**Radio-controlled toy crawler excavator, 1:20**

**Who and why**
- For children from six, who want to dig and not only drive.
- We sell to toy chains that review their range every year. Sets returned broken lose us the listing.
- Volume: 60,000 sets a year.

**The set**
- Excavator, handheld transmitter, spare battery pack, plug-in charger (230 V, Europlug).

**What it does**
- Drives, turns on the spot, and slews either way without end.
- Scoops 50 g of dry granules off the ground, lifts and empties them. A six-year-old manages this at the first try.
- Horn with mute, a demo, and record and replay.
- Several sets play in one room.
- Stops when the child lets go or the signal is lost.

**Targets**
- Driving speed at least 0.15 m/s; a full slew turn within 8 s; a full dig within 6 s.
- 20 minutes of play per charge, at an average 5.8 W.
- At most 1.1 kg with its pack.
- With the house facing forward, at most 160 mm wide, 550 mm long and 320 mm high through the whole dig.
- Doesn't tip on level ground with a full bucket held out to any side.
- Keys give way under less than 2.5 N.

**Rough play**
- Children turn the arm and house by hand, and block the tracks.
- They lean on it with 40 N, sometimes over one track, and shove it along.
- None of this may break it.

**Surroundings**
- Indoors and on dry terraces, 5 to 35 °C, with dust and dry granules. No water.

**Must fit**
- Our range's pack: four AA nickel cells side by side, 4.8 V, 400 mAh, 58 × 50.5 × 15 mm, with a two-pole 3 A plug of 2.5 mm pitch.
- Transmitter: two AA cells, up to 14.5 × 50.5 mm.

**Standards**
- EN 71-1 and EN IEC 62115. Batteries come out only with a tool, and the door screws stay in the doors.

## Design

I start with the forces. I expect about 930 g with the pack, so with a full bucket roughly 10 N stand on the floor. With the wheels 150 mm apart, the tracks 115 mm apart and a friction of 1, a turn on the spot asks 10 × 150 / (4 × 115) = 3.3 N of each track. The shove is harsher. A child leaning over one track puts 40 + 5 = 45 N on it, and at the belt's 18.6 mm radius that is 0.84 N m on the axle.

**One motor for a whole dig**

A real excavator moves boom, stick and bucket separately. Three drives would copy that, but a six-year-old would have to coordinate them, and they don't fit: my gearbox is 19 mm thick with its lid, and the stick is 17.8 mm wide inside. One motor that rocks a rigidly coupled arm up and down fits, but it retraces its own path, so the bucket would come up in the attitude in which it went down.

So I use a crank that turns right round. Its pin runs in a slotted lever in the boom's foot and swings the boom. Seen from the boom, the same pin only slides along the slot, a quarter turn out of phase, and there it pushes a rod that swings the stick. A second rod, anchored in the boom's tip, turns the bucket's rocker as the stick moves. The result is a loop: reach, lower, scoop, lift, empty. The crank stands 29.5 mm from the boom's pivot, and a throw of 7.5 mm gives 2 × asin(7.5 / 29.5), about 29° of boom.

Stretched out flat, the arm with its load weighs on the boom's pivot with about 0.46 N m, from estimated masses. The boom turns at most 7.5 / 22 = 0.34 times as fast as the crank, and the stick about 0.46 times against 0.11 N m of its own. The crank therefore needs 0.46 × 0.34 + 0.11 × 0.46 = 0.21 N m before friction.

The motor is a brushed 130-size can: 11,500 rpm, 4 mN m at stall. A worm on 20 teeth and two 3:1 spur stages give 180:1, and the 10-tooth pinion on the 40-tooth crank wheel brings it to 720:1. A sprung face clutch sits before that pinion. I set it to slip at about 0.12 N m, which friction will decide and a test must confirm. That leaves 0.12 × 4 × 0.92 = 0.44 N m at the crank, twice the need. At stall the motor could give the clutch 0.004 × 180 × 0.4 × 0.92² = 0.24 N m, so the clutch slips first. The worm holds the arm when the motor stops, so there is no brake.

The stick rod can't be straight, because the line between its pins runs outside the bent boom. It is an I-beam of glass-filled nylon through the knee. The bucket, the rockers and the outer link stay in sight, as on a real machine. The four hydraulic cylinders are dummies that slide along, and no wire enters the arm.

**Turning without end**

The heavy pack goes low, in the undercarriage. Putting it in the house wouldn't save the rotating contact, since the track motors' leads would still have to cross. A twelve-way slip ring in the hollow slew axis carries supply and track leads. A 60-tooth gear is screwed to the chassis, and the house's pinion walks round it. The same gear holds the deck down on a 60 mm thrust ring with 0.3 mm of end play. The gearbox is the arm's again, now 1,080:1. Its clutch slips at 0.12 × 6 × 0.92 = 0.66 N m under the motor. A child's hand must also overcome the gears' loss: 0.12 × 6 / 0.92 = 0.78 N m, or 2.3 N at a bucket 340 mm out.

**Tracks that get shoved**

Upright motors would need 37 mm with their shafts, and the chassis is 28 mm deep inside, so they lie flat, side by side. A worm on 30 teeth and a 9-to-30 last stage make 100:1. At stall that is 0.004 × 100 × 0.4 × 0.92 = 0.147 N m, or 7.9 N a track. A track grips with about 5 N, so it spins before its motor stalls. If something jams it, a resettable fuse on the motor opens.

I leave out a clutch here and make the last stage coarse instead: module 0.8 and 10 mm wide. The shove over one track reaches 0.84 N m, and I estimate that gears 7.5 mm wide would bear only 0.8 to 1. Mine mesh over 9.5 mm and bear at least 0.8 × 9.5 / 7.5 = 1.01 N m. That is 21 % over the shove, but on an estimate, so this stays a weak spot of the drive. The worm wheel is still to be worked out: its teeth, module 0.6 and 4 mm wide, take 0.84 × 9 / 30 / 0.009 = 28 N.

A sprung idler would need a slide on each side. The rubber track does its work: it is moulded 9.4 mm shorter than the way round its wheels, and this 2.3 % of stretch keeps it taut.

**Moulds and materials**

At 60,000 sets, plastic pieces are injection moulded. Shells are ABS with walls of mostly 1.6 to 1.8 mm and draft on the deep faces. Boom and stick split in their middle plane, so each half opens straight off its core. Slides form the house's doors and the cab's windows. The larger spur gears are acetal. The worm wheels and clutch pinions are nylon, since they rub on acetal worms and clutch gears. Rods and rockers are nylon with 30 % glass. The tracks are pressed in natural rubber, and the keypad in silicone. Axles are sawn from 4 mm hexagon bar, which drives gear and sprocket without a key.

Motors, worms, slip ring, switch, plugs, speaker, pack and charger are bought, as are the plain pins and 54 equal thread-forming screws of 2.3 × 8.

**Handset and wiring**

The transmitter has two levers, two shoulder buttons, two thumb buttons and five small ones. One silicone mat with thirteen domes serves and returns them all. The radio is 2.4 GHz and paired, so sets can share a room.

From the pack, the supply passes the two-pole switch, a plug and the slip ring to the board in the tail. With tracks spinning and both clutches slipping I estimate 2.7 A, close under the pack plug's 3 A. Jammed tracks make it 2 × 1.2 + 2 × 0.6 = 3.6 A until their fuses open, so the board must limit the sum; that isn't in the model yet. Two plugs with service loops part the tray from the slip ring. The boom's dummy hoses have loops for its full swing.

**Putting it together**

The arm's gearbox closes first, then the stick round its rods, then the boom round the stick, and last the slew gearbox. The slew gear with its slip ring is laid in the deck, and boom, cheeks and gearboxes go on over it as one unit. The board and the house follow, then the chassis, the tray with its drives, the track frames and the tracks. For service the tray comes off with four screws once the tracks are off.

**Against the brief**

- Width: met, 140 mm of 160. Length: met; with the boom down its tip is 220 mm out, and even a stick and bucket stretched out flat would give 119 + 220 + 92 + 78 = 509 mm of 550. Height: met, about 290 mm of 320; the stick's pivot rises to 232 mm, and the stick's heel and cylinder stand up to 54 mm above it.
- Mass: 930 g estimated; to be weighed.
- Pack and cells: met; the pack's bay is 52.5 × 70 × 15.3 mm for 50.5 × 58 × 15, the cells' bay 56 × 29.6 × 14.8 mm for two of 50.5 × 14.5.
- Turning on the spot: to be tested. The force is there, 3.3 N a track against 7.9 N at stall, but each motor then draws 3.3 / 7.9 × 1.2 A = 0.5 A, which is just what its fuse is rated to hold. At 35 °C it holds less, but even at several times its rating such a fuse takes seconds to open, and at 0.19 / 0.85 × (1 − 3.3 / 7.9) = 0.13 m/s a full turn is over in π × 0.115 / 0.13 = 2.8 s. Still to be tested: turn after turn at 35 °C, and whether the fuse opens at a stalled motor's 1.2 A when it is 5 °C. If the first fails, it takes a larger fuse, and if either fails, a board that cuts off stalled motors. Slewing without end: met.
- Speed: met by calculation at 85 % of free motor speed: 0.19 m/s against 0.15, a slew turn in 6.6 s against 8, a dig in 4.4 s against 6.
- Play time: missed. 4.8 V × 0.4 Ah / 5.8 W = 0.33 h is 20 minutes with nothing in hand, but the cells are rated for a discharge over five hours and give less at 5.8 / 4.8 = 1.2 A; a test must show how much less. The brief sets both pack and load, so I ask the buyer: may play be somewhat shorter, or can the range's pack get more capacity at the same size? The model has the pack of 400 mAh.
- Payload: the drive has the torque. Scooping is to be tested: the teeth reach 5 mm into sand, but on a hard floor they lift the front of the tracks, so the bucket's path must be raised or made to yield there. Whether a six-year-old manages at the first try is to be tested too.
- Tipping: met on estimated masses. Over the track's outer edge the arm pulls 0.33 N m, and undercarriage and house hold 0.54.
- Forced by hand: the clutches protect slew and arm, except near the ends of the boom's or the stick's swing. There the crank is at dead centre for that joint and can't give way, so lever, rod and pins take the force. What they bear must be worked out before release, and then tested.
- Leaning, shoving and blocked tracks: to be tested, the shove over one track first.
- Keys: about 1.7 N estimated; to be tested.
- Horn, demo, replay, shared room, and stopping on release or lost signal: provided for in controls and electronics; to be tested.
- Dust and temperature: to be tested. There are lips and grease, but no seals.
- Standards: both doors have a captive screw; the rest is to be tested.

One more trade-off: the eyes of the rods and the link have about 0.12 mm of play, and the linkage multiplies it. I expect about 9° of free swing at the bucket. If the scooping test shows that this spills the load, the eyes must fit closer.

design.py (build123d, millimetres) builds the pieces and their assembly, and ends with product, the parts list, where each made piece names the folder of its shop programs. Its other words: bodies: what moves as one, the first standing still; joins: how the copies of a body hold; joints: a tree, each at 0 in the pose drawn; loops: pins that close a linkage; couples: gears, screws, belts and cables; rolls: how it runs on the floor; cables: drawn only; order: each copy with the way it comes from, and how far; show: about six seconds of the product at work; along: threaded on before the wire is fixed; beside: lies by the product; bends: pressed aside as the other moves; digs: goes into the ground; yearly: how many are made in a year; spec: the ratings, loads, sizes and flows of such a product; drives: what moves each axis; tools: tool points with their payload. Part 1 of 4:

FILE: design.py
"""Radio-controlled toy crawler excavator, 1:20, with its transmitter, spare pack and charger.

x points forward, y to the left and z up; the origin lies on the floor under the slew axis.
Pieces of the arm and the running gear are sketched in side view (x, z), and their own z points to the right.
"""
import math
from functools import cache

from build123d import *


# Moulding and fastening
WALL, THIN, RIB = 1.8, 1.6, 1.4
DRAFT, FINE, SHUT_OFF = 1.0, 0.6, 3.0
PLAY, SNUG, TIGHT, GLUE_GAP = 0.2, 0.12, 0.04, 0.1  # the arm's eyes are snug, since its linkage multiplies their play
SCREW_D, SCREW_L, SCREW_HEAD = 2.3, 8, 4.4
PILOT, CLEAR, WELL, BOSS, POST = 1.8, 2.6, 4.8, 5, 7.8
PIN, SHAFT, PEG, PEG_HOLE = 3, 2, 2.6, 2.9
LINE, RELIEF, LEAD_IN, WIRE_D, SUPPLY_WIRE_D = 0.7, 0.4, 0.5, 1.2, 1.6

# Battery doors: two hooks, and a captive M2.5 screw in a brass insert
DOOR_SCREW_D, DOOR_SCREW_L, DOOR_SEAT, INSERT_D, INSERT_L, RETAINER_D, RETAINER_T = 2.5, 6, 1.2, 3.5, 4, 4.5, 0.5
HOOK_W, HOOK_T, HOOK_TOE, HOOK_H = 7, 1.3, 1.4, 3

# Motor of size 130 and gearing
MOTOR_D, MOTOR_FLATS, MOTOR_L, MOTOR_SHAFT = 20.1, 15.1, 25, 10
MOTOR_NOSE, MOTOR_TAIL = (6.15, 1.7), (10, 2.3)
MOTOR_RPM, MOTOR_STALL = 11500, 0.004
MODULE, OUT_MODULE, BACKLASH = 0.6, 0.8, 0.12  # the backlash of each gear, in modules
WORM_D, WORM_L, WORM_AT = 7, 8, 8.5
WORM_OFF, TRACK_WORM_OFF = 0.1, 0.12  # the worms stand off their pitch, which leaves the straight teeth of their wheels about 0.1 of backlash
WORM_WHEEL, PINION, SPUR = 20, 12, 36
TRACK_WHEEL, TRACK_PINION, AXLE_GEAR, TRACK_SHIFT, TRACK_FACE = 30, 9, 30, 0.4, 10  # the last stage is coarse and wide, and bears a push by hand
OUT_PINION, CRANK_TEETH, SLEW_TEETH = 10, 40, 60
WORM_CENTRES, TRACK_WORM_CENTRES = ((WORM_D + MODULE * count) / 2 + off for count, off in ((WORM_WHEEL, WORM_OFF), (TRACK_WHEEL, TRACK_WORM_OFF)))
SPUR_CENTRES = MODULE * (PINION + SPUR) / 2
AXLE_CENTRES = OUT_MODULE * (TRACK_PINION + AXLE_GEAR) / 2
CRANK_CENTRES = OUT_MODULE * (OUT_PINION + CRANK_TEETH) / 2
SLEW_CENTRES = OUT_MODULE * (OUT_PINION + SLEW_TEETH) / 2

# Gearbox of slew and arm, about its output shaft on the inner face of the lid
BOX_DEEP, LID, BOX_SHAFT_L = 15.4, 2, 18
REDUCTION_Z, SHAFT_END = (-13.8, -1.5), BOX_SHAFT_L - BOX_DEEP - THIN + 0.05
BOX_SHAFTS = [(0, 0), (-SPUR_CENTRES, 0), (-SPUR_CENTRES * (1 + math.cos(math.radians(30))), -SPUR_CENTRES / 2)]
BOX_MOTOR = (BOX_SHAFTS[2][0] - WORM_AT, BOX_SHAFTS[2][1] - WORM_CENTRES, -BOX_DEEP / 2)
BOX_CRADLE = (BOX_MOTOR[1] + 10.3, BOX_MOTOR[1] - 10.3)
BOX_ROOM = [(12.1, -12.4, 11), (12.1, 12.4, 11), (-24, 12.4, 6), (-35.5, -1, 2), (-35.5, BOX_CRADLE[0], 2.2), *((-60.6, y, 0.5) for y in BOX_CRADLE), (-19, BOX_CRADLE[1], 3), (-12, -12.4, 4)]
BOX_SCREWS = [(-44, -3.1), (-3, -15.6), (-5, 15.6)]
CLUTCH_HUB, CLUTCH_FACE, CLUTCH_DOGS, DOG_HIGH, CLUTCH_BACK = 10, -1.8, 6, 1, -6.4
SPRING_D, SPRING_WIRE, SPRING_FREE, SPRING_COILS, CLUTCH_SLIP = 5.4, 0.6, 13.7, 5, 0.12
SPRING_PILOT = SPRING_D - 2 * SPRING_WIRE - 0.15

# Running gear
WHEEL_Z, SPROCKET_X, IDLER_X, WHEEL_R = 20.5, -72, 78, 17.5
TRACK_Y, TRACK_W, BELT, GROUSER = 57.5, 25, 2.2, 2.3
BELT_R = 16  # the track is drawn as moulded, 9.4 mm shorter than the way round its wheels: on them it is stretched by 2.3 %, 4 N in each run
SHOES, SPROCKET_TEETH, TRACK_WINDOW, TOOTH_H = 40, 11, 3.8, 2.8
FRAME_IN, FRAME_Y, FRAME_RIM, FRAME_PEG = 45.5, 68.2, 63, 5.2
FRAME_X, FRAME_Z, FORK_X, FORK_Z = (-44, 52), (9.5, 25), 86, (7.5, 29.5)
CARRIERS, CARRIER_D = [(-29, 29.4), (40, 29.4)], 15.8
ROLLERS = [(-34 + 22.2 * pair + 11.3 * k, 8.4) for pair in range(4) for k in (0, 1)]  # dummies, set high enough to clear the belt
FRAME_SCREWS = [ROLLERS[1], ROLLERS[6]]
MEMBERS = [(-16.5, -7.5), (18.5, 27.5)]
IDLER_PIN_L, IDLER_HUB, IDLER_BOSS, PINHOLE = 20, 4.3, 7, 1.5
AXLE_AF, AXLE_L, AXLE_SEAT, AXLE_GRIP, AXLE_GEAR_Y, AXLE_HUB, GEAR_HUB = 4, 48, 1.7, 6, 14.5, 8, 7

# Chassis and tray
CHASSIS_X, CHASSIS_Y, CHASSIS_Z = (-102, 42), 41, (8, 40)
TRAY_SCREWS, TRAY_SEAT = [(x, y) for x in (-92, 35) for y in (-30, 30)], 30.5
TRACK_MOTOR_Y, MOTOR_RIBS, CROSS_Z, CROSS_SHAFT_L, BEARING_RIB = 12, (-43, -30), 17.6, 55, (25.2, 27.2)
CROSS_X, TRACK_MOTOR_Z = SPROCKET_X + math.sqrt(AXLE_CENTRES ** 2 - (WHEEL_Z - CROSS_Z) ** 2), CROSS_Z + TRACK_WORM_CENTRES
SUMP_X, SUMP_Z = (-80, -50.5), 5.6  # under the track gears
BAY_X, BAY_Y, BAY_TOP = (-21.5, 31), 35, 23.3  # for four AA cells side by side
DOOR_SCREW, DOOR_HOOKS, LEAD_HOLE = (35.4, 0), [(-26.6, y) for y in (-29, 29)], (25.5, 29.5)
MOTOR_LINK, SUPPLY_LINK = ((8, -24), 9.8, 4.5), ((8, 18), 6.9, 3.9)  # plugs between slip ring and tray: place, width and height
PACK, CELL_D, CELL_L = (50.5, 58, 15), 14.3, 50.3
SWITCH_AT, SWITCH_HOLES, SWITCH_THROW = (-90, 0, 16), 15, 3
THRUST_D, THRUST_Z, SPIGOT_D, SPIGOT_Z, SLEW_HUB = 60, 40.6, 34, 42.9, 16
SLEW_SCREWS = [(11.5 * math.cos(a * math.tau / 3), 11.5 * math.sin(a * math.tau / 3)) for a in range(3)]
RING_D, RING_Z, RING_STUB, RING_FLATS, RING_FLOAT = 12.5, (34.5, 54.5), 6, 4.4, 0.4

# House
DECK_Z, SKIRT_Z, LOCKER_Z, STEP_Z, HOOD_Z = 48, 64.5, 96, 100, 105
FLOOR_Z = DECK_Z + WALL
HOUSE_Y, TAIL_X, CORNER_X, HOOD_X, LOCKER_X = 56, -119, -113, -24, 37
WELL_D, NOSE_X, NOSE_Z = 73, 55.5, 63
CAB_X, CAB_Y, CAB_Z, CAB_KNEE, CAB_BROW = (-2, 62), (16.7, 53.6), (58, 130), 80, 53.5
CAB_POST = (20, 35, 121)
HOUSE_POSTS = [(-102, -12, 96), (-102, 12, 96), (22, -45, 87), (50, 42, FLOOR_Z)]
STAY_X, STAY_T, STAY_L, STAY_Z, STAY_LEAD = (-12, 10), 1.2, 5, 88, 1  # ribs that hold the boom cheek's top: a fork over the crank, a stop by the trunnion
SLEW_ANGLE = 150
SLEW_PLATE_SCREWS, CHEEK_SCREWS = [(21, 35), (-8, 45), (-72, 12)], (-75, 26)
DECK_DOWELS, TIES, TIE_D, TIE_SPIGOT = [(8, 40), (-81, 12.5)], [(15, 54.5), (32, 54.5)], 6.7, 0.8
BOARD_AT, BOARD_SIZE, BOARD_T = (-67, -2, 73), (56, 50), 1.6
BOARD_HOLES = [(-23, -20), (23, -20), (-23, 12), (23, -4)]
SOCKETS = {"right track": (18, 21), "left track": (8, 21), "arm": (-3, 21), "slew": (-13, 21), "speaker": (1, -20.5), "supply": (10, -20.6)}
SPEAKER_AT, SPEAKER_D = (-67, -12), 27
COVER_X, COVER_Y, COVER_H = (-97, -53), 46, 10.5
COVER_PEGS = [(x, y) for x in (-89, -66) for y in (-37, 37)]
RAIL_Y, RAIL_X, RAIL_H, RAIL_D = 49, (-94.5, -75, -55.5), 16, 4
EXHAUST_AT, CAP_AT = (-87.5, -17.5), (-85.5, 16)
HATCH_AT, FILLER_AT, MANIFOLD_AT, VALVE_AT = (-39.5, -39), (2.5, -44), (-11.5, -14), (43.5, -14)
GRILLES_AT, TRIM_PEGS = [(-104, -27), (-104, 27)], 10

# Arm: its middle plane, and its pins in side view
ARM_Y = -14
BOOM_PIN, STICK_PIN, BUCKET_PIN = (17, 82), (168, 229), (221, 153.5)
CRANK_AT, CRANK_THROW, CRANK_ANGLE = (-10, 70), 7.5, -30
CRANK_PIN = (CRANK_AT[0] + CRANK_THROW * math.cos(math.radians(CRANK_ANGLE)), CRANK_AT[1] + CRANK_THROW * math.sin(math.radians(CRANK_ANGLE)))
CRANK_PIN_D, ROD_PIN_D, CRANK_JOURNAL, JOURNAL_L = 8, 6.5, 9, 14
LEVER_RAIL = 6.5  # the rail over the boom lever's slot deepens to this at its root
TRUNNION, STICK_TUBE, PIVOT_SEATS = 8, 7, (12.9, -12.6)
BUCKET_PIN_L, LIFT_PIN_L, ROCKER_PIN_L, ANCHOR_PIN_L, SHORT_PIN_L = 20, 54, 26, 28, 12
LUG_PIN, ROCKER_PIN, ROCKER_TIP, LINK_PIN = (157.5, 242), (215.5, 184), (243, 174.5), (237.5, 137)
ANCHOR_PIN, LEVER_PIN = (175, 235.8), (206, 182)
LIFT_FOOT, LIFT_PIN, LIFT_Y = (48, 60), (50.5, 179), 24.5
STICK_CYL_FOOT, HEEL_PIN, BUCKET_CYL_FOOT = (57, 211), (156.5, 264), (192.5, 258)
BOOM_W, STICK_W, BUCKET_W, CHEEK_IN = 15, 10.5, 29.5, 17.5
FORK_IN, FORK_OUT, EAR_IN = 4.8, 7, 7.2
BARREL_D, BARREL_L, BARREL_TAIL, PIPE_AT, PIPE_PEG = 9, 68.5, 7, 9.5, 15.5
ROD_D, ROD_WALL, ROD_L, ROD_SEAT = 5, 0.4, 66, 4.5

BOOM_BACK = [(2.5, 97, 10), (19, 158, 60), (32, 193, 38), (70, 209.3, 90), (133, 228), (149, 233.5)]
BOOM_BELLY = [(155.5, 209.5), (128, 199, 90), (92, 181.5, 60), (58, 164.5, 32), (43, 125, 90), (33.3, 96, 2)]
BOOM_FOOT = [(39, 83, 19), (32, 64, 15), (19, 61.5, 1), (17, 70.5, 2), (8, 74, 5), (5.5, 84, 2), (-3, 88, 1)]
BOOM_TIP = [(176, 245, 11.8), (184, 221.5, 11.8)]
BOOM_SCREWS, LEVER_SCREWS, BOOM_HUB = [(23.4, 157), (82, 180.3), (88, 210.7), (157, 213.8)], [(27, 87), (25.5, 73.5)], 11
STICK_SIDE = [(156.5, 255, 1), (165.5, 260.5, 3), (182, 246.3, 3), (208.8, 197.4, 2), (222, 188.5, 7), (222, 172.5, 5), (229.3, 158.5, 4), (226, 149, 4), (214.3, 148.5, 2), (172.3, 212.3, 4), (162, 227, 6), (161, 239.4, 9)]
STICK_SCREWS, STICK_BEAD = [(161.7, 253), (213, 169.3)], [(160, 257), (170, 270), (235, 200), (212, 188)]
ROD_BACK, ROD_BELLY = [(14, 99, 30), (32, 157, 20), (60, 184, 40), (89, 205.5, 40), (146.5, 229, 8)], [(153.5, 220.5, 8), (87, 193.5, 15), (48.5, 159, 25), (26, 93.5, 25)]
ROD_EYE, ROD_T, ROD_FLANGE, ROD_WEB, ROD_FLANGED, ROD_HUB = 7, 4, 16, 2.1, (105, 130), (-2.3, 7.1)  # flanges from this height to this reach
ROCKER_IN, ROCKER_WEB, ROCKER_OUT, ROCKER_POST, ROCKER_SHAFT, ROCKER_HEX = 11, 13, 14.4, 13, 8.4, 5.5
BUCKET_TILT, TEETH_Y = -7, (-25.4, -12.7, 0, 12.7, 25.4)
BUCKET_BACK = [(-9.6, -12.2), (2.5, -12.5, 3), (17.8, -27, 20), (17.8, -56.8, 20.5), (-45, -57.9)]
HOSE_D, HOSE_Y, HOSE_CLAMPS = 2.8, 7.5, [((11.1, 129), 74.9), ((31.3, 187), 53.7), ((121, 224.4), 16.5)]

# Transmitter, about the middle between its levers on the parting of its shells
PAD_AT = (14, -160, 20)
PODS, POD_D, POD_H = [(-48, 0), (48, 0)], 45, 17.5
THUMBS, THUMB_D, THUMB_KEY = [(-23.5, -21), (23.5, -21)], 23.6, 17.6
PAD_Y, PAD_H, PANEL_H, PAD_LOW = (-31, 19), 14, 16.5, -9
GRIP_END, GRIP_R, PANEL = (59.5, -47), (19.5, 15.5), [(-22.5, -7, 3), (22.5, -7, 3), (16, 21, 3), (-16, 21, 3)]
SMALL_KEYS, SMALL_KEY, LAMP_AT = [(-14.5, 0), (0, 0), (14.5, 0), (-7, 13), (7, 13)], 6, (0, -10.5)
PAD_BOARD_Z, KEYPAD_T, DOME_TOP, KEY_TRAVEL = 6, 1, 10.5, 0.7
VENT_W, VENT_H = 1, 0.3  # grooves under the keypad, through which the domes share their air
LEVER_Z, LEVER_ARM, LEVER_SWING = 13, 8, 9
SHOULDER_Y, SHOULDER_PIVOT, SHOULDER_ARM, SHOULDER_W, AERIAL_Y = 28, 24, 7, 13, 37
DOMES = [*SMALL_KEYS, *THUMBS, *((x, SHOULDER_PIVOT - SHOULDER_ARM) for x, _ in PODS), *((PODS[0][0], s) for s in (-LEVER_ARM, LEVER_ARM)), *((PODS[1][0] + s, 0) for s in (-LEVER_ARM, LEVER_ARM))]
PAD_SCREWS = [(s * x, y) for s in (-1, 1) for x, y in ((59, -48), (49, -27), (34, 13.2))]
PAD_BOARD_SCREWS = [(s * x, y) for s in (-1, 1) for x, y in ((33.5, -5), (8, -22))]
CELL_BAY, CELL_DEEP = ((-28, 28), (-20, 9.6)), (-16.4, -1.6)  # for two AA cells
CELL_DOOR_SCREW, CELL_DOOR_HOOKS, PILL_D, PILL_T = (0, 13.4), [(x, -24.9) for x in (-7, 7)], 3, 0.5
CELLS, CELL_Z, PAD_SUPPLY, PAD_RADIO = [-12.6, 2.2], -9, (-44, -3), (49.5, -10)

# Spare pack and charger on the floor: place and turn
SPARE_AT, CHARGER_AT = (-33.5, -257, 43), (35.5, -256.5, 11)
MAINS_PINS = (9, 28)  # Europlug CEE 7/16: pins of 4 mm, 19 mm apart

# Sketches

def face_of(arcs):
    """A face from arcs (start, middle, end) in order, joined by straight lines; a sharp corner is an arc of no length."""
    edges = []
    for (a, m, b), (c, _, _) in zip(arcs, arcs[1:] + arcs[:1]):
        if (b - a).length > 1e-6:
            edges.append(Edge.make_three_point_arc(a, m, b))
        if (c - b).length > 1e-6:
            edges.append(Edge.make_line(b, c))
    return Face(Wire(edges))


def outline(corners, inset=0):
    """A polygon of corners (x, y) or (x, y, radius), moved inward by inset."""
    if sum(a[0] * b[1] - a[1] * b[0] for a, b in zip(corners, corners[1:] + corners[:1])) < 0:
        corners = corners[::-1]
    arcs = []
    for before, here, after in zip(corners[-1:] + corners, corners, corners[1:] + corners[:1]):
        p = Vector(*here[:2])
        u, v = (p - Vector(*before[:2])).normalized(), (Vector(*after[:2]) - p).normalized()
        turn = math.atan2(u.cross(v).Z, u.dot(v))
        inward = Vector(-u.Y - v.Y, u.X + v.X).normalized()
        p += inward * (inset / math.cos(turn / 2))
        r = max(here[2] - math.copysign(1, turn) * inset, 0) if len(here) > 2 and here[2] else 0
        run = r * math.tan(abs(turn) / 2)
        arcs.append((p - u * run, p + inward * math.copysign(r / math.cos(turn / 2) - r, turn), p + v * run))
    return face_of(arcs)


def wrap(*circles):
    """The outline of a belt laid anticlockwise round circles (centre, radius); a negative radius is a hollow."""
    def normal(a, b):
        return math.atan2(b[0][1] - a[0][1], b[0][0] - a[0][0]) - math.acos((a[1] - b[1]) / math.dist(a[0], b[0]))
    arcs = []
    for before, here, after in zip(circles[-1:] + circles, circles, circles[1:] + circles[:1]):
        a, b = normal(before, here), normal(here, after)
        sweep = (b - a) % math.tau if here[1] > 0 else -((a - b) % math.tau)
        arcs.append(tuple(Vector(*here[0]) + Vector(math.cos(t), math.sin(t)) * here[1] for t in (a, a + sweep / 2, b)))
    return face_of(arcs)


def rect(xs, ys, r=0):
    return outline([(xs[0], ys[0], r), (xs[1], ys[0], r), (xs[1], ys[1], r), (xs[0], ys[1], r)])


def tile(at, long, wide, r=0):
    return rect((at[0] - long / 2, at[0] + long / 2), (at[1] - wide / 2, at[1] + wide / 2), r)


def disc(d, at=(0, 0)):
    return Face(Wire.make_circle(d / 2, Plane((at[0], at[1], 0))))


def bar(a, b, w):
    return wrap((a, w / 2), (b, w / 2))


def stroke(a, b, w=LINE):
    side = polar((0, 0), w / 2, heading(a, b) + 90)
    return outline([(p[0] + s * side[0], p[1] + s * side[1]) for p, s in ((a, -1), (b, -1), (b, 1), (a, 1))])


def hexagon(af, at=(0, 0), turn=0):
    return outline([polar(at, af / math.sqrt(3), turn + 60 * k) for k in range(6)])


def polar(at, r, angle):
    return at[0] + r * math.cos(math.radians(angle)), at[1] + r * math.sin(math.radians(angle))


def heading(a, b):
    return math.degrees(math.atan2(b[1] - a[1], b[0] - a[0]))


def both(half):
    return -half, half


def teeth(module, count, shift=0):
    """Involute teeth of 20 degrees, one of them on +x; teeth that are shifted outward are topped by half their shift."""
    pitch, pressure = module * count / 2, math.radians(20)
    base, tip, root = pitch * math.cos(pressure), pitch + module * (1 + min(shift, shift / 2)), pitch - module * (1.25 - shift)
    involute = lambda r: math.tan(a := math.acos(min(base / r, 1))) - a
    half = lambda r: math.degrees((math.pi / 2 + 2 * shift * math.tan(pressure) - BACKLASH) / count + involute(pitch) - involute(r))
    start = base if base > root + 0.2 else root
    arcs = []
    for k in range(count):
        point = lambda r, side: Vector(*polar((0, 0), r, 360 * k / count + side * half(r)))
        flanks = [tuple(point(r, -1) for r in (start, pitch, tip)), tuple(point(r, 1) for r in (tip, pitch, start))]
        arcs += [(point(root, -1),) * 3, *flanks, (point(root, 1),) * 3] if start > root else flanks
    return face_of(arcs)


# Features

def prism(sketch, z0, z1, draft=DRAFT, on=Plane.XY):
    """The sketch, at height z0 over a plane, extruded to z1 and narrowing by the draft."""
    if z1 < z0:
        return prism(sketch, -z0, -z1, draft).mirror(Plane.XY).moved(on.location)
    if sketch.normal_at().Z < 0:
        sketch = -sketch
    solid = Solid.extrude_taper(sketch, (0, 0, z1 - z0), draft) if draft and z1 - z0 > 2.5 or draft > 3 else Solid.extrude(sketch, (0, 0, z1 - z0))
    return solid.moved(on.location * Pos(0, 0, z0))


def pad(sketches, z0, z1, draft=DRAFT, on=Plane.XY, mode=Mode.ADD):
    add([prism(s, z0, z1, draft, on) for s in (sketches if isinstance(sketches, list) else [sketches])], mode=mode)


def pocket(sketches, z0, z1, draft=DRAFT, on=Plane.XY):
    pad(sketches, z0, z1, draft, on, Mode.SUBTRACT)


def turned(profile, at=(0, 0), on=Plane.XY):
    """A profile of corners (r, z) revolved about an upright axis."""
    return Solid.revolve(outline(profile).moved(Plane.XZ.location), 360, Axis.Z).moved(on.location * Pos(at[0], at[1], 0))


def cone(at, d, z0, z1, draft=FINE, on=Plane.XY):
    """A round of diameter d at z0 that narrows toward z1; with a negative draft it widens."""
    shrink = abs(z1 - z0) * math.tan(math.radians(draft)) * (abs(z1 - z0) > 2.5 or abs(draft) > 3)
    return turned([(0, z0), (d / 2, z0), (d / 2 - shrink, z1), (0, z1)], at, on)


def boss(spots, d, z0, z1, draft=FINE, on=Plane.XY, mode=Mode.ADD):
    add([cone(at, d, z0, z1, draft, on) for at in spots], mode=mode)


def hole(spots, d, z0, z1, draft=0, on=Plane.XY):
    boss(spots, d, z0, z1, draft, on, Mode.SUBTRACT)


def pilot(spots, mouth, end, on=Plane.XY):
    """Cored holes in which screws cut their own thread."""
    hole(spots, PILOT + 0.04, mouth, end, FINE, on)


def peg(spots, d, z0, z1, on=Plane.XY):
    """Straight pegs with a lead-in at the free end z1."""
    lead = math.copysign(0.3, z1 - z0)
    add([turned([(0, z0), (d / 2, z0), (d / 2, z1 - lead), (d / 2 - 0.3, z1), (0, z1)], at, on) for at in spots])


def lead_in(spots, d, mouth, inward, on=Plane.XY):
    """Chamfers at the mouths of holes that run along z in the sense of inward."""
    hole(spots, d + 2 * LEAD_IN, mouth, mouth + inward * LEAD_IN, 45, on)


def spigot(spots, d, z0, z1):
    """Drafted pins with a chamfer at the free end z1."""
    end = z1 - math.copysign(LEAD_IN, z1 - z0)
    r = d / 2 - abs(end - z0) * math.tan(math.radians(FINE))
    add([turned([(0, z0), (d / 2, z0), (r, end), (r - LEAD_IN, z1), (0, z1)], at) for at in spots])


def screw_well(spots, mouth, seat, end):
    """Wells that take a screw's head from the mouth down to its seat, and its shank on to the end."""
    hole(spots, WELL, seat, mouth, -FINE)
    hole(spots, CLEAR, seat, end)


def about(pin):
    """The side view, shifted so that this pin is the piece's origin."""
    return Plane((-pin[0], -pin[1], 0))


SIDE, FRONT = Plane.XZ, Plane.YZ  # sketches in (x, z) with height -y, and in (y, z) with height x
ORIGIN = [(0, 0)]


# Gearing

def make_worm_wheel():
    with BuildPart() as wheel:
        pad(teeth(MODULE, WORM_WHEEL), -2, 2, 0)
        pad(teeth(MODULE, PINION), -7, -2, 0)
        boss(ORIGIN, 4.5, -7, -7.5)
        boss(ORIGIN, 4.5, 2, 2.5)
        hole(ORIGIN, SHAFT + 0.1, -8, 3)
    return wheel.part


def make_track_worm_wheel():
    end = -2 - TRACK_FACE
    with BuildPart() as wheel:
        pad(teeth(MODULE, TRACK_WHEEL), -2, 2, 0)
        hole(ORIGIN, 13.5, 2, 0.2)
        pad(teeth(OUT_MODULE, TRACK_PINION, TRACK_SHIFT), end, -2, 0)
        boss(ORIGIN, 5, end, end - 1, 10)
        boss(ORIGIN, 4.8, 0.2, 2.5)
        hole(ORIGIN, SHAFT + 0.1, end - 2, 3)
    return wheel.part


def make_reduction_gear():
    with BuildPart() as gear:
        pad(teeth(MODULE, SPUR), REDUCTION_Z[0], -10.3, 0)
        hole(ORIGIN, 17.5, REDUCTION_Z[0], -12.3)
        boss(ORIGIN, MODULE * (PINION + 2) + 0.2, -7, -10.3, -FINE)
        pad(teeth(MODULE, PINION), -7, -2, 0)
        boss(ORIGIN, 4.8, -2, REDUCTION_Z[1])
        boss(ORIGIN, 5, -12.3, REDUCTION_Z[0])
        hole(ORIGIN, SHAFT + 0.1, -16, 0)
    return gear.part


def clutch_dog(grow=0):
    """One ramp of the face clutch, with flanks at 45 degrees."""
    ramp = [(-1.4 - grow, CLUTCH_FACE), (1.4 + grow, CLUTCH_FACE), (0.4, CLUTCH_FACE - DOG_HIGH - grow), (-0.4, CLUTCH_FACE - DOG_HIGH - grow)]
    return prism(outline(ramp), 4 - 4 * grow, 6.8 + 4 * grow, 0, FRONT)


def make_clutch_gear():
    with BuildPart() as gear:
        pad(teeth(MODULE, SPUR), CLUTCH_BACK + 0.6, CLUTCH_FACE - 0.6, 0)
        boss(ORIGIN, 16.5, CLUTCH_FACE - 0.6, CLUTCH_FACE)
        hole(ORIGIN, 17.5, CLUTCH_BACK + 0.6, CLUTCH_BACK + 1.8)
        boss(ORIGIN, SPRING_D + 0.2, CLUTCH_BACK + 1.8, CLUTCH_BACK)
        boss(ORIGIN, SPRING_PILOT, CLUTCH_BACK, CLUTCH_BACK - 2.4)
        with PolarLocations(0, CLUTCH_DOGS):
            add(clutch_dog(0.05), mode=Mode.SUBTRACT)
        hole(ORIGIN, SHAFT + 0.1, -10, 0)
    return gear.part


def make_clutch_pinion():
    with BuildPart() as pinion:
        boss(ORIGIN, 15, CLUTCH_FACE, 0)
        with PolarLocations(0, CLUTCH_DOGS):
            add(clutch_dog())
        boss(ORIGIN, CLUTCH_HUB, 0, LID + 0.3)
        pad(teeth(OUT_MODULE, OUT_PINION), LID + 0.3, LID + 5.8, 0)
        hole(ORIGIN, SHAFT + 0.1, -3, SHAFT_END + PLAY)
        hole(ORIGIN, 1.4, 0, LID + 6)
    return pinion.part


def make_clutch_spring():
    with BuildPart() as spring:
        boss(ORIGIN, SPRING_D, 0, BOX_DEEP + CLUTCH_BACK, 0)
        hole(ORIGIN, SPRING_D - 2 * SPRING_WIRE, 0, BOX_DEEP)
    return spring.part


def motor_notch():
    """The opening for the motor's tail and terminals, seen along the motor."""
    _, y, z = BOX_MOTOR
    return [wrap(((y, z), MOTOR_TAIL[0] / 2 + 0.05), ((y, 2), MOTOR_TAIL[0] / 2 + 0.4)), outline([(y - 8.6, 1), (y + 8.6, 1), (y + 8.2, -5), (y - 8.2, -5)])]


def make_gearbox_case():
    x, y, z = BOX_MOTOR
    with BuildPart() as case:
        pad(outline(BOX_ROOM, -THIN - 0.1), 0, -BOX_DEEP - THIN, FINE)
        boss(BOX_SCREWS, BOSS + 0.4, 0, -7.5)
        pocket(outline(BOX_ROOM, -0.1), 0, -BOX_DEEP, FINE)
        pad(rect((x + 0.05, x + THIN), (y - 11, y + 5.5)), -BOX_DEEP, -2, FINE)
        pocket(wrap(((y, z), MOTOR_NOSE[0] / 2 + 0.05), ((y, 2), MOTOR_NOSE[0] / 2 + 0.4)), x - 1, x + 3, 0, FRONT)
        pocket(motor_notch(), x - MOTOR_L - 3, x - MOTOR_L + 1, 0, FRONT)
        boss(ORIGIN, SPRING_PILOT, -BOX_DEEP, 4.4 - BOX_DEEP)
        boss(BOX_SHAFTS[1:2], BOSS, -BOX_DEEP, REDUCTION_Z[0] - PLAY)
        boss(BOX_SHAFTS, BOSS, -BOX_DEEP - THIN, -BOX_DEEP - THIN - 1.4)
        pad([tile((0, 0), 24, RIB), tile((0, 0), RIB, 24)], -BOX_DEEP - THIN, -BOX_DEEP - THIN - 1.4)
        hole(BOX_SHAFTS, SHAFT - 0.03, -BOX_DEEP - THIN - 0.3, 4.4 - BOX_DEEP)
        pilot(BOX_SCREWS, 0, -7.5)
    return case.part


def gearbox_lid(on):
    """What a plate needs to close a gearbox case: the output's bearing, the shafts' blind seats and the screw holes."""
    boss(BOX_SHAFTS[2:], BOSS, 0, BOX_MOTOR[2] + 2.7, on=on)
    boss(BOX_SHAFTS[1:2], BOSS, 0, REDUCTION_Z[1] + PLAY, on=on)
    hole(ORIGIN, CLUTCH_HUB + 0.15, -1, LID + 1, on=on)
    hole(BOX_SHAFTS[1:], SHAFT + 0.05, -6, SHAFT_END, on=on)
    hole(BOX_SCREWS, CLEAR, -1, LID + 1, on=on)


def axle_seat(bottom, mouth):
    """A hexagon that is tight on the axle at its bottom, and drafted from there to its mouth."""
    grip = bottom + math.copysign(AXLE_GRIP, mouth - bottom)
    pocket(hexagon(AXLE_AF - TIGHT), bottom, grip, 0)
    pocket(hexagon(AXLE_AF - TIGHT), grip, mouth, -FINE)


def make_axle_gear():
    with BuildPart() as gear:
        pad(teeth(OUT_MODULE, AXLE_GEAR, -TRACK_SHIFT), 0, TRACK_FACE, 0)
        hole(ORIGIN, 17, 0, TRACK_FACE - 2.4, DRAFT)
        boss(ORIGIN, GEAR_HUB + 2, TRACK_FACE - 2.4, 0)
        boss(ORIGIN, GEAR_HUB + 2, TRACK_FACE, BEARING_RIB[0] - AXLE_GEAR_Y - PLAY)
        boss(ORIGIN, GEAR_HUB, TRACK_FACE, TRACK_FACE + 3.5)
        axle_seat(AXLE_SEAT, TRACK_FACE + 3.5)
    return gear.part


def make_axle():
    with BuildPart() as axle:
        pad(hexagon(AXLE_AF), 0, AXLE_L, 0)
    return axle.part


def make_slew_gear():
    """Its hub is a cup, on whose ledge the slip ring stands; the ring's plugs pass through the floor."""
    cup = RING_Z[0] - SPIGOT_Z
    with BuildPart() as gear:
        pad(teeth(OUT_MODULE, SLEW_TEETH), 0, 5.5, 0)
        hole(ORIGIN, 41.5, 5.5, 2, DRAFT)
        boss(SLEW_SCREWS, BOSS, 2, 6.4)
        boss(ORIGIN, SLEW_HUB, 2, 6)
        pad([stroke(polar((0, 0), 7, 60 + 120 * k), polar((0, 0), 21.5, 60 + 120 * k), RIB) for k in range(3)], 2, 4.5)
        boss(ORIGIN, SLEW_HUB, 0, cup - THIN)
        hole(ORIGIN, RING_D - 0.1, cup, cup + 5)
        hole(ORIGIN, RING_D - 0.1, cup + 5, 7, -FINE)
        hole(ORIGIN, RING_D - 1.3, cup - THIN, cup)
        lead_in(ORIGIN, RING_D, 6, -1)
        hole(SLEW_SCREWS, PILOT, 0, 7)
    return gear.part


def make_crank_wheel():
    """Its journal runs in the cheek; its pin runs in the boom lever's slot, and carries the stick rod on its thinner end."""
    pin, step, tip = [(CRANK_THROW, 0)], -4.7, -14.5
    with BuildPart() as wheel:
        pad(teeth(OUT_MODULE, CRANK_TEETH), 0, 5, 0)
        hole(ORIGIN, 26, 5, 2.2, DRAFT)
        boss(ORIGIN, CRANK_JOURNAL + 2, 2.2, 5.3)
        pad(stroke((0, 0), (14, 0), CRANK_PIN_D), 2.2, 5)
        spigot(ORIGIN, CRANK_JOURNAL, 5.3, 5.5 + JOURNAL_L)
        spigot(pin, CRANK_PIN_D, 0, step)
        spigot(pin, ROD_PIN_D, step, tip)
        hole(ORIGIN, 4, 2.2, 5.5 + JOURNAL_L, -FINE)
        hole(pin, 2.8, 2.8, tip, -FINE)
    return wheel.part


# Undercarriage

def on_track(shoes):
    """The place so many shoes on from the track's rear end, over the top, on the belt's inner face, with y pointing outward."""
    span, r = IDLER_X - SPROCKET_X, BELT_R + BELT / 2
    half = span + math.pi * r
    lap, s = divmod(shoes * 2 * half / SHOES - math.pi * r / 2, half)
    upper = Pos(min(s, span) - span / 2, 0) * Rot(0, 0, -math.degrees(max(s - span, 0) / r)) * Pos(0, BELT_R)
    return Pos(span / 2, 0) * Rot(0, 0, 180 * lap) * upper


def track_band(r):
    return bar((0, 0), (IDLER_X - SPROCKET_X, 0), 2 * r)


def track_windows():
    return [prism(rect(both(TRACK_WINDOW / 2), (-0.5, BELT + 0.5)), *ys, 0).moved(on_track(k)) for k in range(SHOES) for ys in ((-11, -7.5), (-2.3, 2.3), (7.5, 11))]


def make_track():
    grouser = outline([(-0.7, BELT - 0.3), (0.7, BELT - 0.3), (0.45, BELT + GROUSER), (-0.45, BELT + GROUSER)])
    with BuildPart() as track:
        pad(track_band(BELT_R + BELT), *both(TRACK_W / 2), 0)
        pocket(track_band(BELT_R), *both(TRACK_W / 2), 0)
        pad([grouser.moved(on_track(k + s)) for k in range(SHOES) for s in (0.27, 0.5, 0.73)], *both(TRACK_W / 2), 0)
        add(track_windows(), mode=Mode.SUBTRACT)
    return track.part


def drum(d, z0, z1):
    """A wheel's rim, with draft both ways from its middle."""
    boss(ORIGIN, d, 0, z0, DRAFT)
    boss(ORIGIN, d, 0, z1, DRAFT)


def wheel_teeth():
    tooth = outline([(WHEEL_R - 1, -1.4), (WHEEL_R + TOOTH_H, -0.8), (WHEEL_R + TOOTH_H, 0.8), (WHEEL_R - 1, 1.4)])
    with PolarLocations(0, SPROCKET_TEETH):
        add(prism(tooth, 0, 1.5, 4).fuse(prism(tooth, 0, -1.5, 4)))


SPROCKET_GROOVE = (CHASSIS_Y - WALL - 0.35 - TRACK_Y, CHASSIS_Y + 0.3 - TRACK_Y)  # the walls of chassis and tray close in it
AXLE_END = AXLE_GEAR_Y + AXLE_SEAT + AXLE_L - TRACK_Y


def make_sprocket():
    face, (collar, shoulder), end = 11, SPROCKET_GROOVE, CHASSIS_Y - 4 - TRACK_Y
    with BuildPart() as sprocket:
        drum(2 * WHEEL_R, -9.5, face)
        hole(ORIGIN, 2 * (WHEEL_R - THIN), -9.5, face - WALL - RELIEF, DRAFT)
        wheel_teeth()
        boss(ORIGIN, AXLE_HUB + 2.8, face - WALL, shoulder, DRAFT)
        boss(ORIGIN, 11.8, face - WALL, AXLE_END - THIN, DRAFT)
        boss(ORIGIN, AXLE_HUB - 0.05, shoulder, collar, 0)
        boss(ORIGIN, AXLE_HUB + 1.4, collar, end, 5)
        for r0, r1 in ((6, 7), (14.6, 15.4)):
            add(turned([(r0, face - RELIEF), (r1, face - RELIEF), (r1, face), (r0, face)]), mode=Mode.SUBTRACT)
        with PolarLocations(11, 8):
            pad(hexagon(2.2), face, face + 0.7)
        hole(ORIGIN, 8, face, AXLE_END - 0.5, DRAFT)
        axle_seat(AXLE_END, AXLE_END - 12)
        hole(ORIGIN, AXLE_AF + 1.15, end, AXLE_END - 12, FINE)
    return sprocket.part


WHEEL_IN = FRAME_IN + 2.3 - TRACK_Y


def free_wheel(d, z1):
    """Rim and web of a wheel that turns between a track frame and the chassis."""
    drum(d, WHEEL_IN, z1)
    for end in (WHEEL_IN, z1):
        hole(ORIGIN, d - 2 * THIN, end, math.copysign(THIN / 2, end), DRAFT)


def make_idler():
    with BuildPart() as idler:
        free_wheel(2 * WHEEL_R, FRAME_Y - THIN - 0.3 - TRACK_Y)
        hole(ORIGIN, 27, *both(THIN / 2))
        for end in both(IDLER_HUB):
            pad([stroke(polar((0, 0), 2.5, 60 * k), polar((0, 0), WHEEL_R - 1, 60 * k), 1.8) for k in range(6)], 0, 0.9 * end)
            boss(ORIGIN, IDLER_BOSS, 0, end)
        hole(ORIGIN, PIN + PLAY, *both(IDLER_HUB))
        wheel_teeth()
    return idler.part


def make_idler_pin():
    """Knurled at both ends: it ties the two sides of the idler's fork together."""
    return dowel(PIN, IDLER_PIN_L)


def make_carrier_roller():
    outer = FRAME_RIM - 0.3 - TRACK_Y
    with BuildPart() as roller:
        free_wheel(CARRIER_D, outer)
        for end in (WHEEL_IN, outer):
            boss(ORIGIN, FRAME_PEG + 3, 0, end)
        hole(ORIGIN, FRAME_PEG + 0.25, FRAME_Y - THIN - TRACK_Y, WHEEL_IN, FINE)
    return roller.part


IDLER_PIN_Y = FRAME_Y - 1.2  # its outer end


def idler_seat(root, mouth, floor, back, on=Plane.XY):
    """The boss on one side of the fork, into which the idler's pin is pressed; a pinhole lets the air out."""
    at = [(IDLER_X, WHEEL_Z)]
    boss(at, IDLER_BOSS, root, mouth, on=on)
    hole(at, PIN - TIGHT, mouth, floor, on=on)
    lead_in(at, PIN - TIGHT, mouth, math.copysign(1, root - mouth), on)
    hole(at, PINHOLE, floor, back, on=on)


@cache
def make_track_frame_right():
    (x0, x1), (z0, z1) = FRAME_X, FRAME_Z
    inner, rim, joint = FRAME_IN + 2 - FRAME_Y, FRAME_RIM - FRAME_Y, FRAME_IN + 9 - FRAME_Y
    caps = [*CARRIERS, ((CARRIERS[0][0] + CARRIERS[1][0]) / 2, CARRIERS[0][1])]
    bogies = [((a[0] + b[0]) / 2, a[1] - 0.6) for a, b in zip(ROLLERS[::2], ROLLERS[1::2])]
    with BuildPart() as frame:
        pad(rect(FRAME_X, FRAME_Z), -THIN, 0)
        pad(outline([(x1, FORK_Z[0]), (FORK_X, FORK_Z[0], 5), (FORK_X, FORK_Z[1], 4), (x1, FORK_Z[1])]), -THIN, 0)
        pad([wrap((c, 5.5), ((c[0] - 7, z1 - 2), 2), ((c[0] + 7, z1 - 2), 2)) for c in caps], -THIN, 0)
        pad([rect(xs, (z1 - 1, 34)) for xs in MEMBERS], -THIN, 0)
        pad([disc(7.4, c) for c in ROLLERS] + [tile(at, 9, 4) for at in bogies], -THIN, 0)
        fins = [rect((x0, x0 + WALL), (z0, 36)), rect((x1 - WALL, x1), (z0, 36))]
        pad(fins, -THIN, 0)
        pad(fins + [rect((x0 + 0.5, x1 - 0.5), (z0, z0 + WALL))], -THIN, inner + PLAY, FINE)
        pad([rect((xs[0], xs[1]), (34 - WALL, 34)) for xs in MEMBERS] + [rect((MEMBERS[0][0] - 2, MEMBERS[1][1] + 2), (z1 - WALL, z1))], -THIN, inner + PLAY, FINE)
        boss(CARRIERS, 8.6, -THIN, rim)
        boss(FRAME_SCREWS, 7.3, -THIN, joint)
        boss(CARRIERS, FRAME_PEG, -THIN, inner - 2)
        idler_seat(-THIN, TRACK_Y + IDLER_HUB + PLAY - FRAME_Y, IDLER_PIN_Y - FRAME_Y, 0)
        boss(caps, 9, 0, 0.5)
        boss(caps, 5, 0.5, 1)
        boss([c for c in ROLLERS if c not in FRAME_SCREWS], 3.4, 0, 0.6)
        pad([rect((xs[0] + s, xs[0] + s + 1.6), (z1 - 1, 33.5)) for xs in MEMBERS for s in (0.5, 6.9)] + [stroke((x1, FORK_Z[0] + 0.5), (x1, FORK_Z[1] - 0.5), 1.2)], 0, 0.6)
        pocket(bar((-35, 17), (45.5, 17), 6), 0, -0.3)
        pocket([tile(at, 2.4, 1.6) for at in bogies], 0, -THIN)
        hole(CARRIERS, 2.2, 1, inner + 2, 0.5)
        hole(FRAME_SCREWS, BOSS + 1, inner, joint, FINE)
        screw_well(FRAME_SCREWS, 0, joint + WALL, joint)
    return frame.part


def make_track_frame_left():
    with BuildPart() as frame:
        add(make_track_frame_right())
        mirror(about=Plane.XY, mode=Mode.REPLACE)
    return frame.part


def hull(inset, end):
    """Chassis or tray from their parting to the height end."""
    plan = outline([(CHASSIS_X[i], y, 5) for i, y in ((0, -CHASSIS_Y), (1, -CHASSIS_Y), (1, CHASSIS_Y), (0, CHASSIS_Y))], inset)
    return prism(plan, WHEEL_Z, end + math.copysign(inset, WHEEL_Z - end))


def hull_half(end):
    """The tub with the ribs on its front."""
    add(hull(0, end))
    fillet([e for e in edges() if abs(e.center().Z - end) < 1e-6], 2)
    pad([tile((CHASSIS_X[1], 5.5 * k), 2.4, 2.4) for k in range(-6, 7)], WHEEL_Z, end + math.copysign(2.5, WHEEL_Z - end))
    add(hull(WALL, end), mode=Mode.SUBTRACT)


def axle_bores():
    for s in (-1, 1):
        hole([(SPROCKET_X, WHEEL_Z)], AXLE_HUB + 0.15, s * (CHASSIS_Y - 3), s * (CHASSIS_Y + 1), on=SIDE)
        hole([(SPROCKET_X, WHEEL_Z)], GEAR_HUB + 0.15, s * (BEARING_RIB[0] - 1), s * (BEARING_RIB[1] + 1), on=SIDE)
    hole([(CROSS_X, CROSS_Z)], SHAFT + 0.05, *both(CROSS_SHAFT_L / 2 + PLAY), on=SIDE)


def bearing_ribs(root):
    """From ceiling or floor: the ribs of chassis and tray meet on the axles and, a step lower, on the cross shaft."""
    for s in (-1, 1):
        ys = [s * y for y in BEARING_RIB]
        outer, step = (SPROCKET_X - 7, CROSS_X + 4), CROSS_X - 4
        down = root > WHEEL_Z
        pad(rect(outer, ys), root, WHEEL_Z if down else CROSS_Z, FINE)
        pad(rect((step + PLAY, outer[1]) if down else (outer[0], step), ys), root, CROSS_Z if down else WHEEL_Z, FINE)


def make_chassis():
    top, ceiling = CHASSIS_Z[1], CHASSIS_Z[1] - WALL
    (x0, x1), (z0, z1) = FRAME_X, FORK_Z
    with BuildPart() as chassis:
        hull_half(top)
        add(turned([(THRUST_D / 2 - 1.5, top), (THRUST_D / 2, top), (THRUST_D / 2, THRUST_Z), (THRUST_D / 2 - 1.5, THRUST_Z)]))
        add(turned([(0, top), (SPIGOT_D / 2, top), (SPIGOT_D / 2, SPIGOT_Z - 0.3), (SPIGOT_D / 2 - 0.3, SPIGOT_Z), (0, SPIGOT_Z)]))
        hole(ORIGIN, SPIGOT_D - 2 * WALL, ceiling, SPIGOT_Z - WALL, DRAFT)
        hole(ORIGIN, SLEW_HUB + 0.1, top, SPIGOT_Z)
        hole(SLEW_SCREWS, CLEAR, top, SPIGOT_Z)
        boss(TRAY_SCREWS, BOSS, ceiling, TRAY_SEAT)
        pilot(TRAY_SCREWS, TRAY_SEAT, ceiling)
        pad([tile((x, 0), RIB, 44) for x in MOTOR_RIBS], ceiling, TRACK_MOTOR_Z + MOTOR_FLATS / 2)
        bearing_ribs(ceiling)
        axle_bores()
        for s in (-1, 1):
            plate = outline([(x0, z0 + 2), (x1, z0 + 2), (x1, z0), (FORK_X, z0, 5), (FORK_X, z1, 4), (x0, z1)])
            pad([plate, *(disc(9, c) for c in CARRIERS), *(disc(7.3, c) for c in FRAME_SCREWS)], s * (FRAME_IN - 0.2), s * (FRAME_IN + 2), 0, SIDE)
        for s in (-1, 1):
            for end in (0, top):
                pocket(outline([(s * (FRAME_IN - 0.2), WHEEL_Z), (s * (FRAME_IN + 0.05), end), (s * (FRAME_IN - 1), end)]), x0 - 1, FORK_X + 1, 0, FRONT)
            boss(FRAME_SCREWS, BOSS + 0.4, s * (FRAME_IN + 2), s * (FRAME_IN + 9), on=SIDE)
            pilot(FRAME_SCREWS, s * (FRAME_IN + 9), s * (FRAME_IN + 1), SIDE)
            hole(CARRIERS, FRAME_PEG - 0.1, s * (FRAME_IN - 1), s * (FRAME_IN + 2), on=SIDE)
            idler_seat(s * (FRAME_IN + 2), s * (TRACK_Y - IDLER_HUB - PLAY), s * (IDLER_PIN_Y - IDLER_PIN_L), s * (FRAME_IN - 1), SIDE)
            gusset = [(MEMBERS[1][1] - 1, FRAME_IN + 0.2), (MEMBERS[1][1] - 1, CHASSIS_Y - 0.8), (38, CHASSIS_Y - 0.8), (CHASSIS_X[1] - 0.8, 37), (CHASSIS_X[1] - 0.8, 34.5), (60, FRAME_IN + 0.2)]
            pad(outline([(x, s * y) for x, y in gusset]), WHEEL_Z, WHEEL_Z + WALL)  # it stays the fork against the side loads of a turn
            pad([rect(xs, (s * (CHASSIS_Y - 1.2), s * (FRAME_IN + 1))) for xs in MEMBERS], WHEEL_Z, z1)
            pocket([rect((a + RIB, b - RIB), (s * (CHASSIS_Y + 0.5), s * (FRAME_IN - 0.4))) for a, b in MEMBERS], WHEEL_Z, z1 - THIN)
    return chassis.part


def battery_bay(grow=0):
    return prism(rect((BAY_X[0] - grow, BAY_X[1] + grow), both(BAY_Y + grow), 1 + grow), CHASSIS_Z[0], BAY_TOP + grow)


def sump(grow=0):
    return prism(rect((SUMP_X[0] - grow, SUMP_X[1] + grow), both(BEARING_RIB[0] + grow - 0.1), 0.5 + grow), CHASSIS_Z[0] + WALL, SUMP_Z + WALL - grow)


def hook_places(spots, toward, z=0):
    """On a door's edge, with x pointing outward."""
    return [Pos(*at, z) * Rot(0, 0, toward) for at in spots]


def door_seat(screw, hooks, toward, z):
    """In a shell's underside at the height z: slots for a door's hooks, and the boss of its screw's insert."""
    boss([screw], 2 * INSERT_D + 0.2, z + 1, z + 7.5)
    hole([screw], INSERT_D, z, z + RETAINER_T + INSERT_L + 1.5)
    hole([screw], RETAINER_D + 0.4, z, z + RETAINER_T)
    for place in hook_places(hooks, toward, z):
        pocket(rect((-HOOK_T - HOOK_TOE - 2 * PLAY, 0.1), both(HOOK_W / 2 + PLAY)), 0, WALL, on=Plane(place))


def door_fittings(screw, hooks, toward):
    """A door's hooks, and the seat of its screw."""
    under = WALL + 0.1
    side = outline([(-HOOK_T, 0), (0, 0), (0, under), (HOOK_TOE - 0.3, under), (HOOK_TOE, under + 0.3), (HOOK_TOE, HOOK_H), (-HOOK_T, HOOK_H)])
    add([prism(side, *both(HOOK_W / 2), 0, SIDE).moved(place) for place in hook_places(hooks, toward)])
    hole([screw], DOOR_SCREW_D + 0.3, 0, -THIN)
    hole([screw], 2 * DOOR_SCREW_D + 0.3, -DOOR_SEAT, -THIN)

def make_tray():
    bottom, floor, roof = CHASSIS_Z[0], CHASSIS_Z[0] + WALL, BAY_TOP + THIN
    front, axis, well = CROSS_X + WORM_AT, TRACK_MOTOR_Z, SUMP_Z + WALL
    holes = [(SWITCH_AT[0], y) for y in both(SWITCH_HOLES / 2)]
    with BuildPart() as tray:
        hull_half(bottom)
        add([battery_bay(THIN), sump(WALL)])
        add(sump(), mode=Mode.SUBTRACT)
        boss(TRAY_SCREWS, POST + 0.6, floor, TRAY_SEAT + 1)
        boss(holes, BOSS, floor, SWITCH_AT[2])
        door_seat(DOOR_SCREW, DOOR_HOOKS, 180, bottom)
        nose = (front - WALL, front + 0.12)
        pad(rect(nose, both(TRACK_MOTOR_Y - 2.5)), floor, axis, FINE)
        pad([tile((x, 0), THIN, 46) for x in MOTOR_RIBS], floor, axis - MOTOR_FLATS / 2, FINE)
        pad([tile((x, 0), WALL, 2 * TRACK_MOTOR_Y - MOTOR_D + 0.2) for x in MOTOR_RIBS], floor, axis + 1, FINE)
        bearing_ribs(floor)
        for s in (-1, 1):
            side = TRACK_MOTOR_Y + MOTOR_D / 2 - 0.1
            pad(rect(nose, (s * (TRACK_MOTOR_Y + 2.5), s * (side + 1))), floor, axis, FINE)
            pad(rect((front - 1, BAY_X[0] - 1), (s * side, s * (side + WALL))), floor, axis + 1, FINE)
            pad(tile((CROSS_X, s * (BEARING_RIB[1] + 1)), RIB + 1.6, 3), floor, CROSS_Z, FINE)
            pad(tile((CROSS_X, s * (CROSS_SHAFT_L / 2 + 1.1)), RIB + 1.2, 1.8), CROSS_Z, CROSS_Z + 2)
            pad(rect((CROSS_X - 2.8, front - 1), (s * (TRACK_MOTOR_Y - 4.2), s * (TRACK_MOTOR_Y - 2.6))), well, CROSS_Z, FINE)
            pocket(wrap(((s * TRACK_MOTOR_Y, axis), MOTOR_NOSE[0] / 2 + 0.05), ((s * TRACK_MOTOR_Y, axis + 5), 3.4)), front - 3, front + 1, 0, FRONT)
            pad([tile((x, y + s * (wide / 2 + 1 + RIB / 2)), 12, RIB) for (x, y), wide, _ in (MOTOR_LINK, SUPPLY_LINK)], roof, roof + 3)
        axle_bores()
        add(battery_bay(), mode=Mode.SUBTRACT)
        pad(rect((BAY_X[0] + 18, BAY_X[1] + 1), (PACK[1] - BAY_Y + 0.8, PACK[1] - BAY_Y + 2.2)), BAY_TOP, bottom + 4, FINE)
        screw_well(TRAY_SCREWS, bottom, TRAY_SEAT - WALL, TRAY_SEAT)
        hole(TRAY_SCREWS, BOSS + 0.1, TRAY_SEAT, TRAY_SEAT + 1)
        hole(holes, PILOT, bottom, SWITCH_AT[2] + 1)
        pocket(tile(SWITCH_AT, 4, SWITCH_THROW + 5), bottom, floor)
        hole([LEAD_HOLE], 2 * SUPPLY_WIRE_D + 1.2, BAY_TOP, roof)
    return tray.part


def make_battery_door():
    edge, end = BAY_X[1] + 1.2, DOOR_SCREW[0] + 4.5
    with BuildPart() as door:
        pad(rect((DOOR_HOOKS[0][0], edge), both(BAY_Y + 1.5), 2), 0, -THIN)
        pad(outline([(edge - 1, -22), (end, -5, 3), (end, 5, 3), (edge - 1, 22)]), 0, -THIN)
        pad(rect((BAY_X[0] + 4, BAY_X[1] - 4), (BAY_Y - 1.8, BAY_Y - 0.4)), 0, 2)
        pad(tile((sum(BAY_X) / 2, BAY_Y - 7), 24, RIB), 0, 2)
        pad([tile((sum(BAY_X) / 2, y), 30, 1.2) for y in (-20, -16, 16, 20)], -THIN, -THIN - 0.5)
        door_fittings(DOOR_SCREW, DOOR_HOOKS, 180)
    return door.part


# House

SLEW_OUT = polar((0, 0), SLEW_CENTRES, SLEW_ANGLE)
SLEW_BOX = Plane((*SLEW_OUT, FLOOR_Z + LID), x_dir=(1, 0, 0), z_dir=(0, 0, -1))
ARM_OUT = (CRANK_AT[0] - CRANK_CENTRES, CRANK_AT[1])
ARM_BOX = Plane((*ARM_OUT, LID), x_dir=(1, 0, 0), z_dir=(0, 0, -1))
CHEEK_Y = ARM_Y - CHEEK_IN
CHEEK_FEET = [(x, CHEEK_Y - LID / 2) for x in CHEEK_SCREWS]
BOARD_POSTS = [(BOARD_AT[0] + x, BOARD_AT[1] + y) for x, y in BOARD_HOLES]
NOSE_Y = ARM_Y - LIFT_Y - BARREL_D / 2 - 0.7
TAIL = [(-99, HOUSE_Y, 20), (CORNER_X, HOUSE_Y - 1, 2.5), (TAIL_X, 36, 20), (TAIL_X, -36, 20), (CORNER_X, 1 - HOUSE_Y, 2.5), (-99, -HOUSE_Y, 20)]
HOUSE_PLAN = [*TAIL, (LOCKER_X, -HOUSE_Y, 2.5), (LOCKER_X, CAB_Y[0]), (CAB_X[1], CAB_Y[0], 2.5), (CAB_X[1], HOUSE_Y, 2.5)]


def trim_pegs(at):
    return [(at[0], at[1] + s) for s in both(TRIM_PEGS / 2)]


def deck_plan(grow=0):
    return [outline(HOUSE_PLAN, WALL + PLAY - grow), rect((20, NOSE_X + grow), (NOSE_Y - THIN - grow, CAB_Y[0] + 5), 1)]


def make_deck():
    well_floor = THRUST_Z + 2
    with BuildPart() as deck:
        pad(deck_plan(), DECK_Z, FLOOR_Z)
        boss(ORIGIN, WELL_D, DECK_Z, THRUST_Z, DRAFT)
        hole(ORIGIN, WELL_D - 2 * WALL, FLOOR_Z, well_floor, DRAFT)
        hole(ORIGIN, SPIGOT_D + 0.25, THRUST_Z, well_floor)
        pad(rect((LOCKER_X + 0.6, NOSE_X), (NOSE_Y - THIN, NOSE_Y + 0.1)), FLOOR_Z, NOSE_Z, FINE)
        pad(rect((NOSE_X - THIN, NOSE_X), (NOSE_Y - 1, CAB_Y[0] - 0.4)), FLOOR_Z, FLOOR_Z + 5, FINE)
        pad(tile(VALVE_AT, 9, 26, 1.5), FLOOR_Z, NOSE_Z - 3)
        pocket(tile(VALVE_AT, 9 - 2 * THIN, 26 - 2 * THIN, 0.5), DECK_Z, NOSE_Z - 3 - WALL)
        hole(trim_pegs(VALVE_AT), PEG_HOLE, NOSE_Z - 3, NOSE_Z - 6)
        for *at, top in HOUSE_POSTS[:3]:
            boss([at], POST + 1.4, FLOOR_Z, top + 1, FINE)
            screw_well([at], DECK_Z, top - WALL, top)
            hole([at], BOSS + 0.1, top, top + 1)
        boss(BOARD_POSTS, BOSS + 0.6, FLOOR_Z, BOARD_AT[2])
        hole(BOARD_POSTS, 3, DECK_Z, BOARD_AT[2] - 7.5, FINE)
        hole(BOARD_POSTS, PILOT, BOARD_AT[2], BOARD_AT[2] - 8)
        boss([SPEAKER_AT], SPEAKER_D + 2 * RIB, FLOOR_Z, FLOOR_Z + 2.5)
        hole([SPEAKER_AT], SPEAKER_D + 0.1, FLOOR_Z, FLOOR_Z + 2.5)
        pocket([tile((SPEAKER_AT[0] + 3.6 * k, SPEAKER_AT[1]), 1.6, 20 - 3 * abs(k)) for k in range(-2, 3)], DECK_Z, FLOOR_Z)
        pad([rect((-66, -40), (y, y + RIB)) for y in (CHEEK_Y + 0.1, CHEEK_Y - LID - 0.1 - RIB)], FLOOR_Z, FLOOR_Z + 1.5)
        spigot(DECK_DOWELS, PIN, FLOOR_Z, FLOOR_Z + 6)
        hole([HOUSE_POSTS[3][:2], *SLEW_PLATE_SCREWS, *CHEEK_FEET], CLEAR, DECK_Z, FLOOR_Z)
        hole([tuple(SLEW_BOX.from_local_coords(at))[:2] for at in BOX_SCREWS], WELL + 0.4, DECK_Z - 0.5, FLOOR_Z)
    return deck.part


LEFT_CHEEK = (ARM_Y + CHEEK_IN - 0.3, ARM_Y + CHEEK_IN + 2.3)


def ring_hood(grow=0):
    """The room over the slip ring, open to the right for its leads."""
    r = RING_D / 2 + 0.7 + grow
    mouth = prism(rect(both(20), (-6.2, 20)), FLOOR_Z, RING_Z[1] + 5, SHUT_OFF)
    return prism(outline([(-r, -12), (r, -12), (r, r, r - 0.5), (-r, r, r - 0.5)]), FLOOR_Z, RING_Z[1] + 0.7 + grow) & mouth


def make_slew_plate():
    """Lid of the slew gearbox, cover of the well, and the boom's left cheek.

    The fork in its hood turns the slip ring's rotor by the flats, and leaves it more play than the slew bearing has.
    """
    top, (inner, outer) = FLOOR_Z + LID, LEFT_CHEEK
    with BuildPart() as plate:
        pad(rect((8, 53), (inner, outer)), FLOOR_Z, 92, FINE)
        pad(outline([(8, FLOOR_Z), (53, FLOOR_Z), (52.6, 64.5, 4), (33, 65, 3), (26, 91, 7), (8.8, 91, 7)]), -inner + 1, -outer - 1, 0, SIDE, Mode.INTERSECT)
        pad(outline([(-86.5, 8, 3), (-60, 8, 3), (-52, -1.5, 3), (-38, -1.5), (-35, -6, 3), (7, -6, 3), (9, inner + 0.5), (32, inner + 0.5), (32, 41, 6), (-8, 50, 6), (-40, 43.5, 9), (-86.5, 43.5, 3)]), FLOOR_Z, top)
        for x in (10.5, 27):
            pad(rect((x - 0.9, x + 0.9), (outer - 1, 13.5)), top, 74, FINE)
        pocket(outline([(outer, 75), (14, top + 1), (14, 75)]), 5, 35, 0, FRONT)
        boss(SLEW_PLATE_SCREWS, BOSS, top, FLOOR_Z + 6.2)
        pilot(SLEW_PLATE_SCREWS, FLOOR_Z, FLOOR_Z + 7)
        gearbox_lid(SLEW_BOX)
        add(ring_hood(WALL))
        add(ring_hood(), mode=Mode.SUBTRACT)
        pocket(bar((0, 1.5), (0, -12), RING_FLATS + 2 * RING_FLOAT), RING_Z[1], RING_Z[1] + 3, 0)
        hole(DECK_DOWELS, PIN + 0.1, FLOOR_Z, top)
        lead_in(DECK_DOWELS, PIN + 0.1, FLOOR_Z, 1)
        hole(TIES, TIE_D - 0.6, -inner + 1, -inner - TIE_SPIGOT, on=SIDE)
        hole(TIES, CLEAR, -inner, -outer - 1, on=SIDE)
        peg([LIFT_FOOT], PIN, -outer + 1, -(ARM_Y + LIFT_Y + BARREL_D / 2 + 0.5), SIDE)
        hole([BOOM_PIN], TRUNNION + PLAY, -inner + 1, -outer - 1, on=SIDE)
    return plate.part
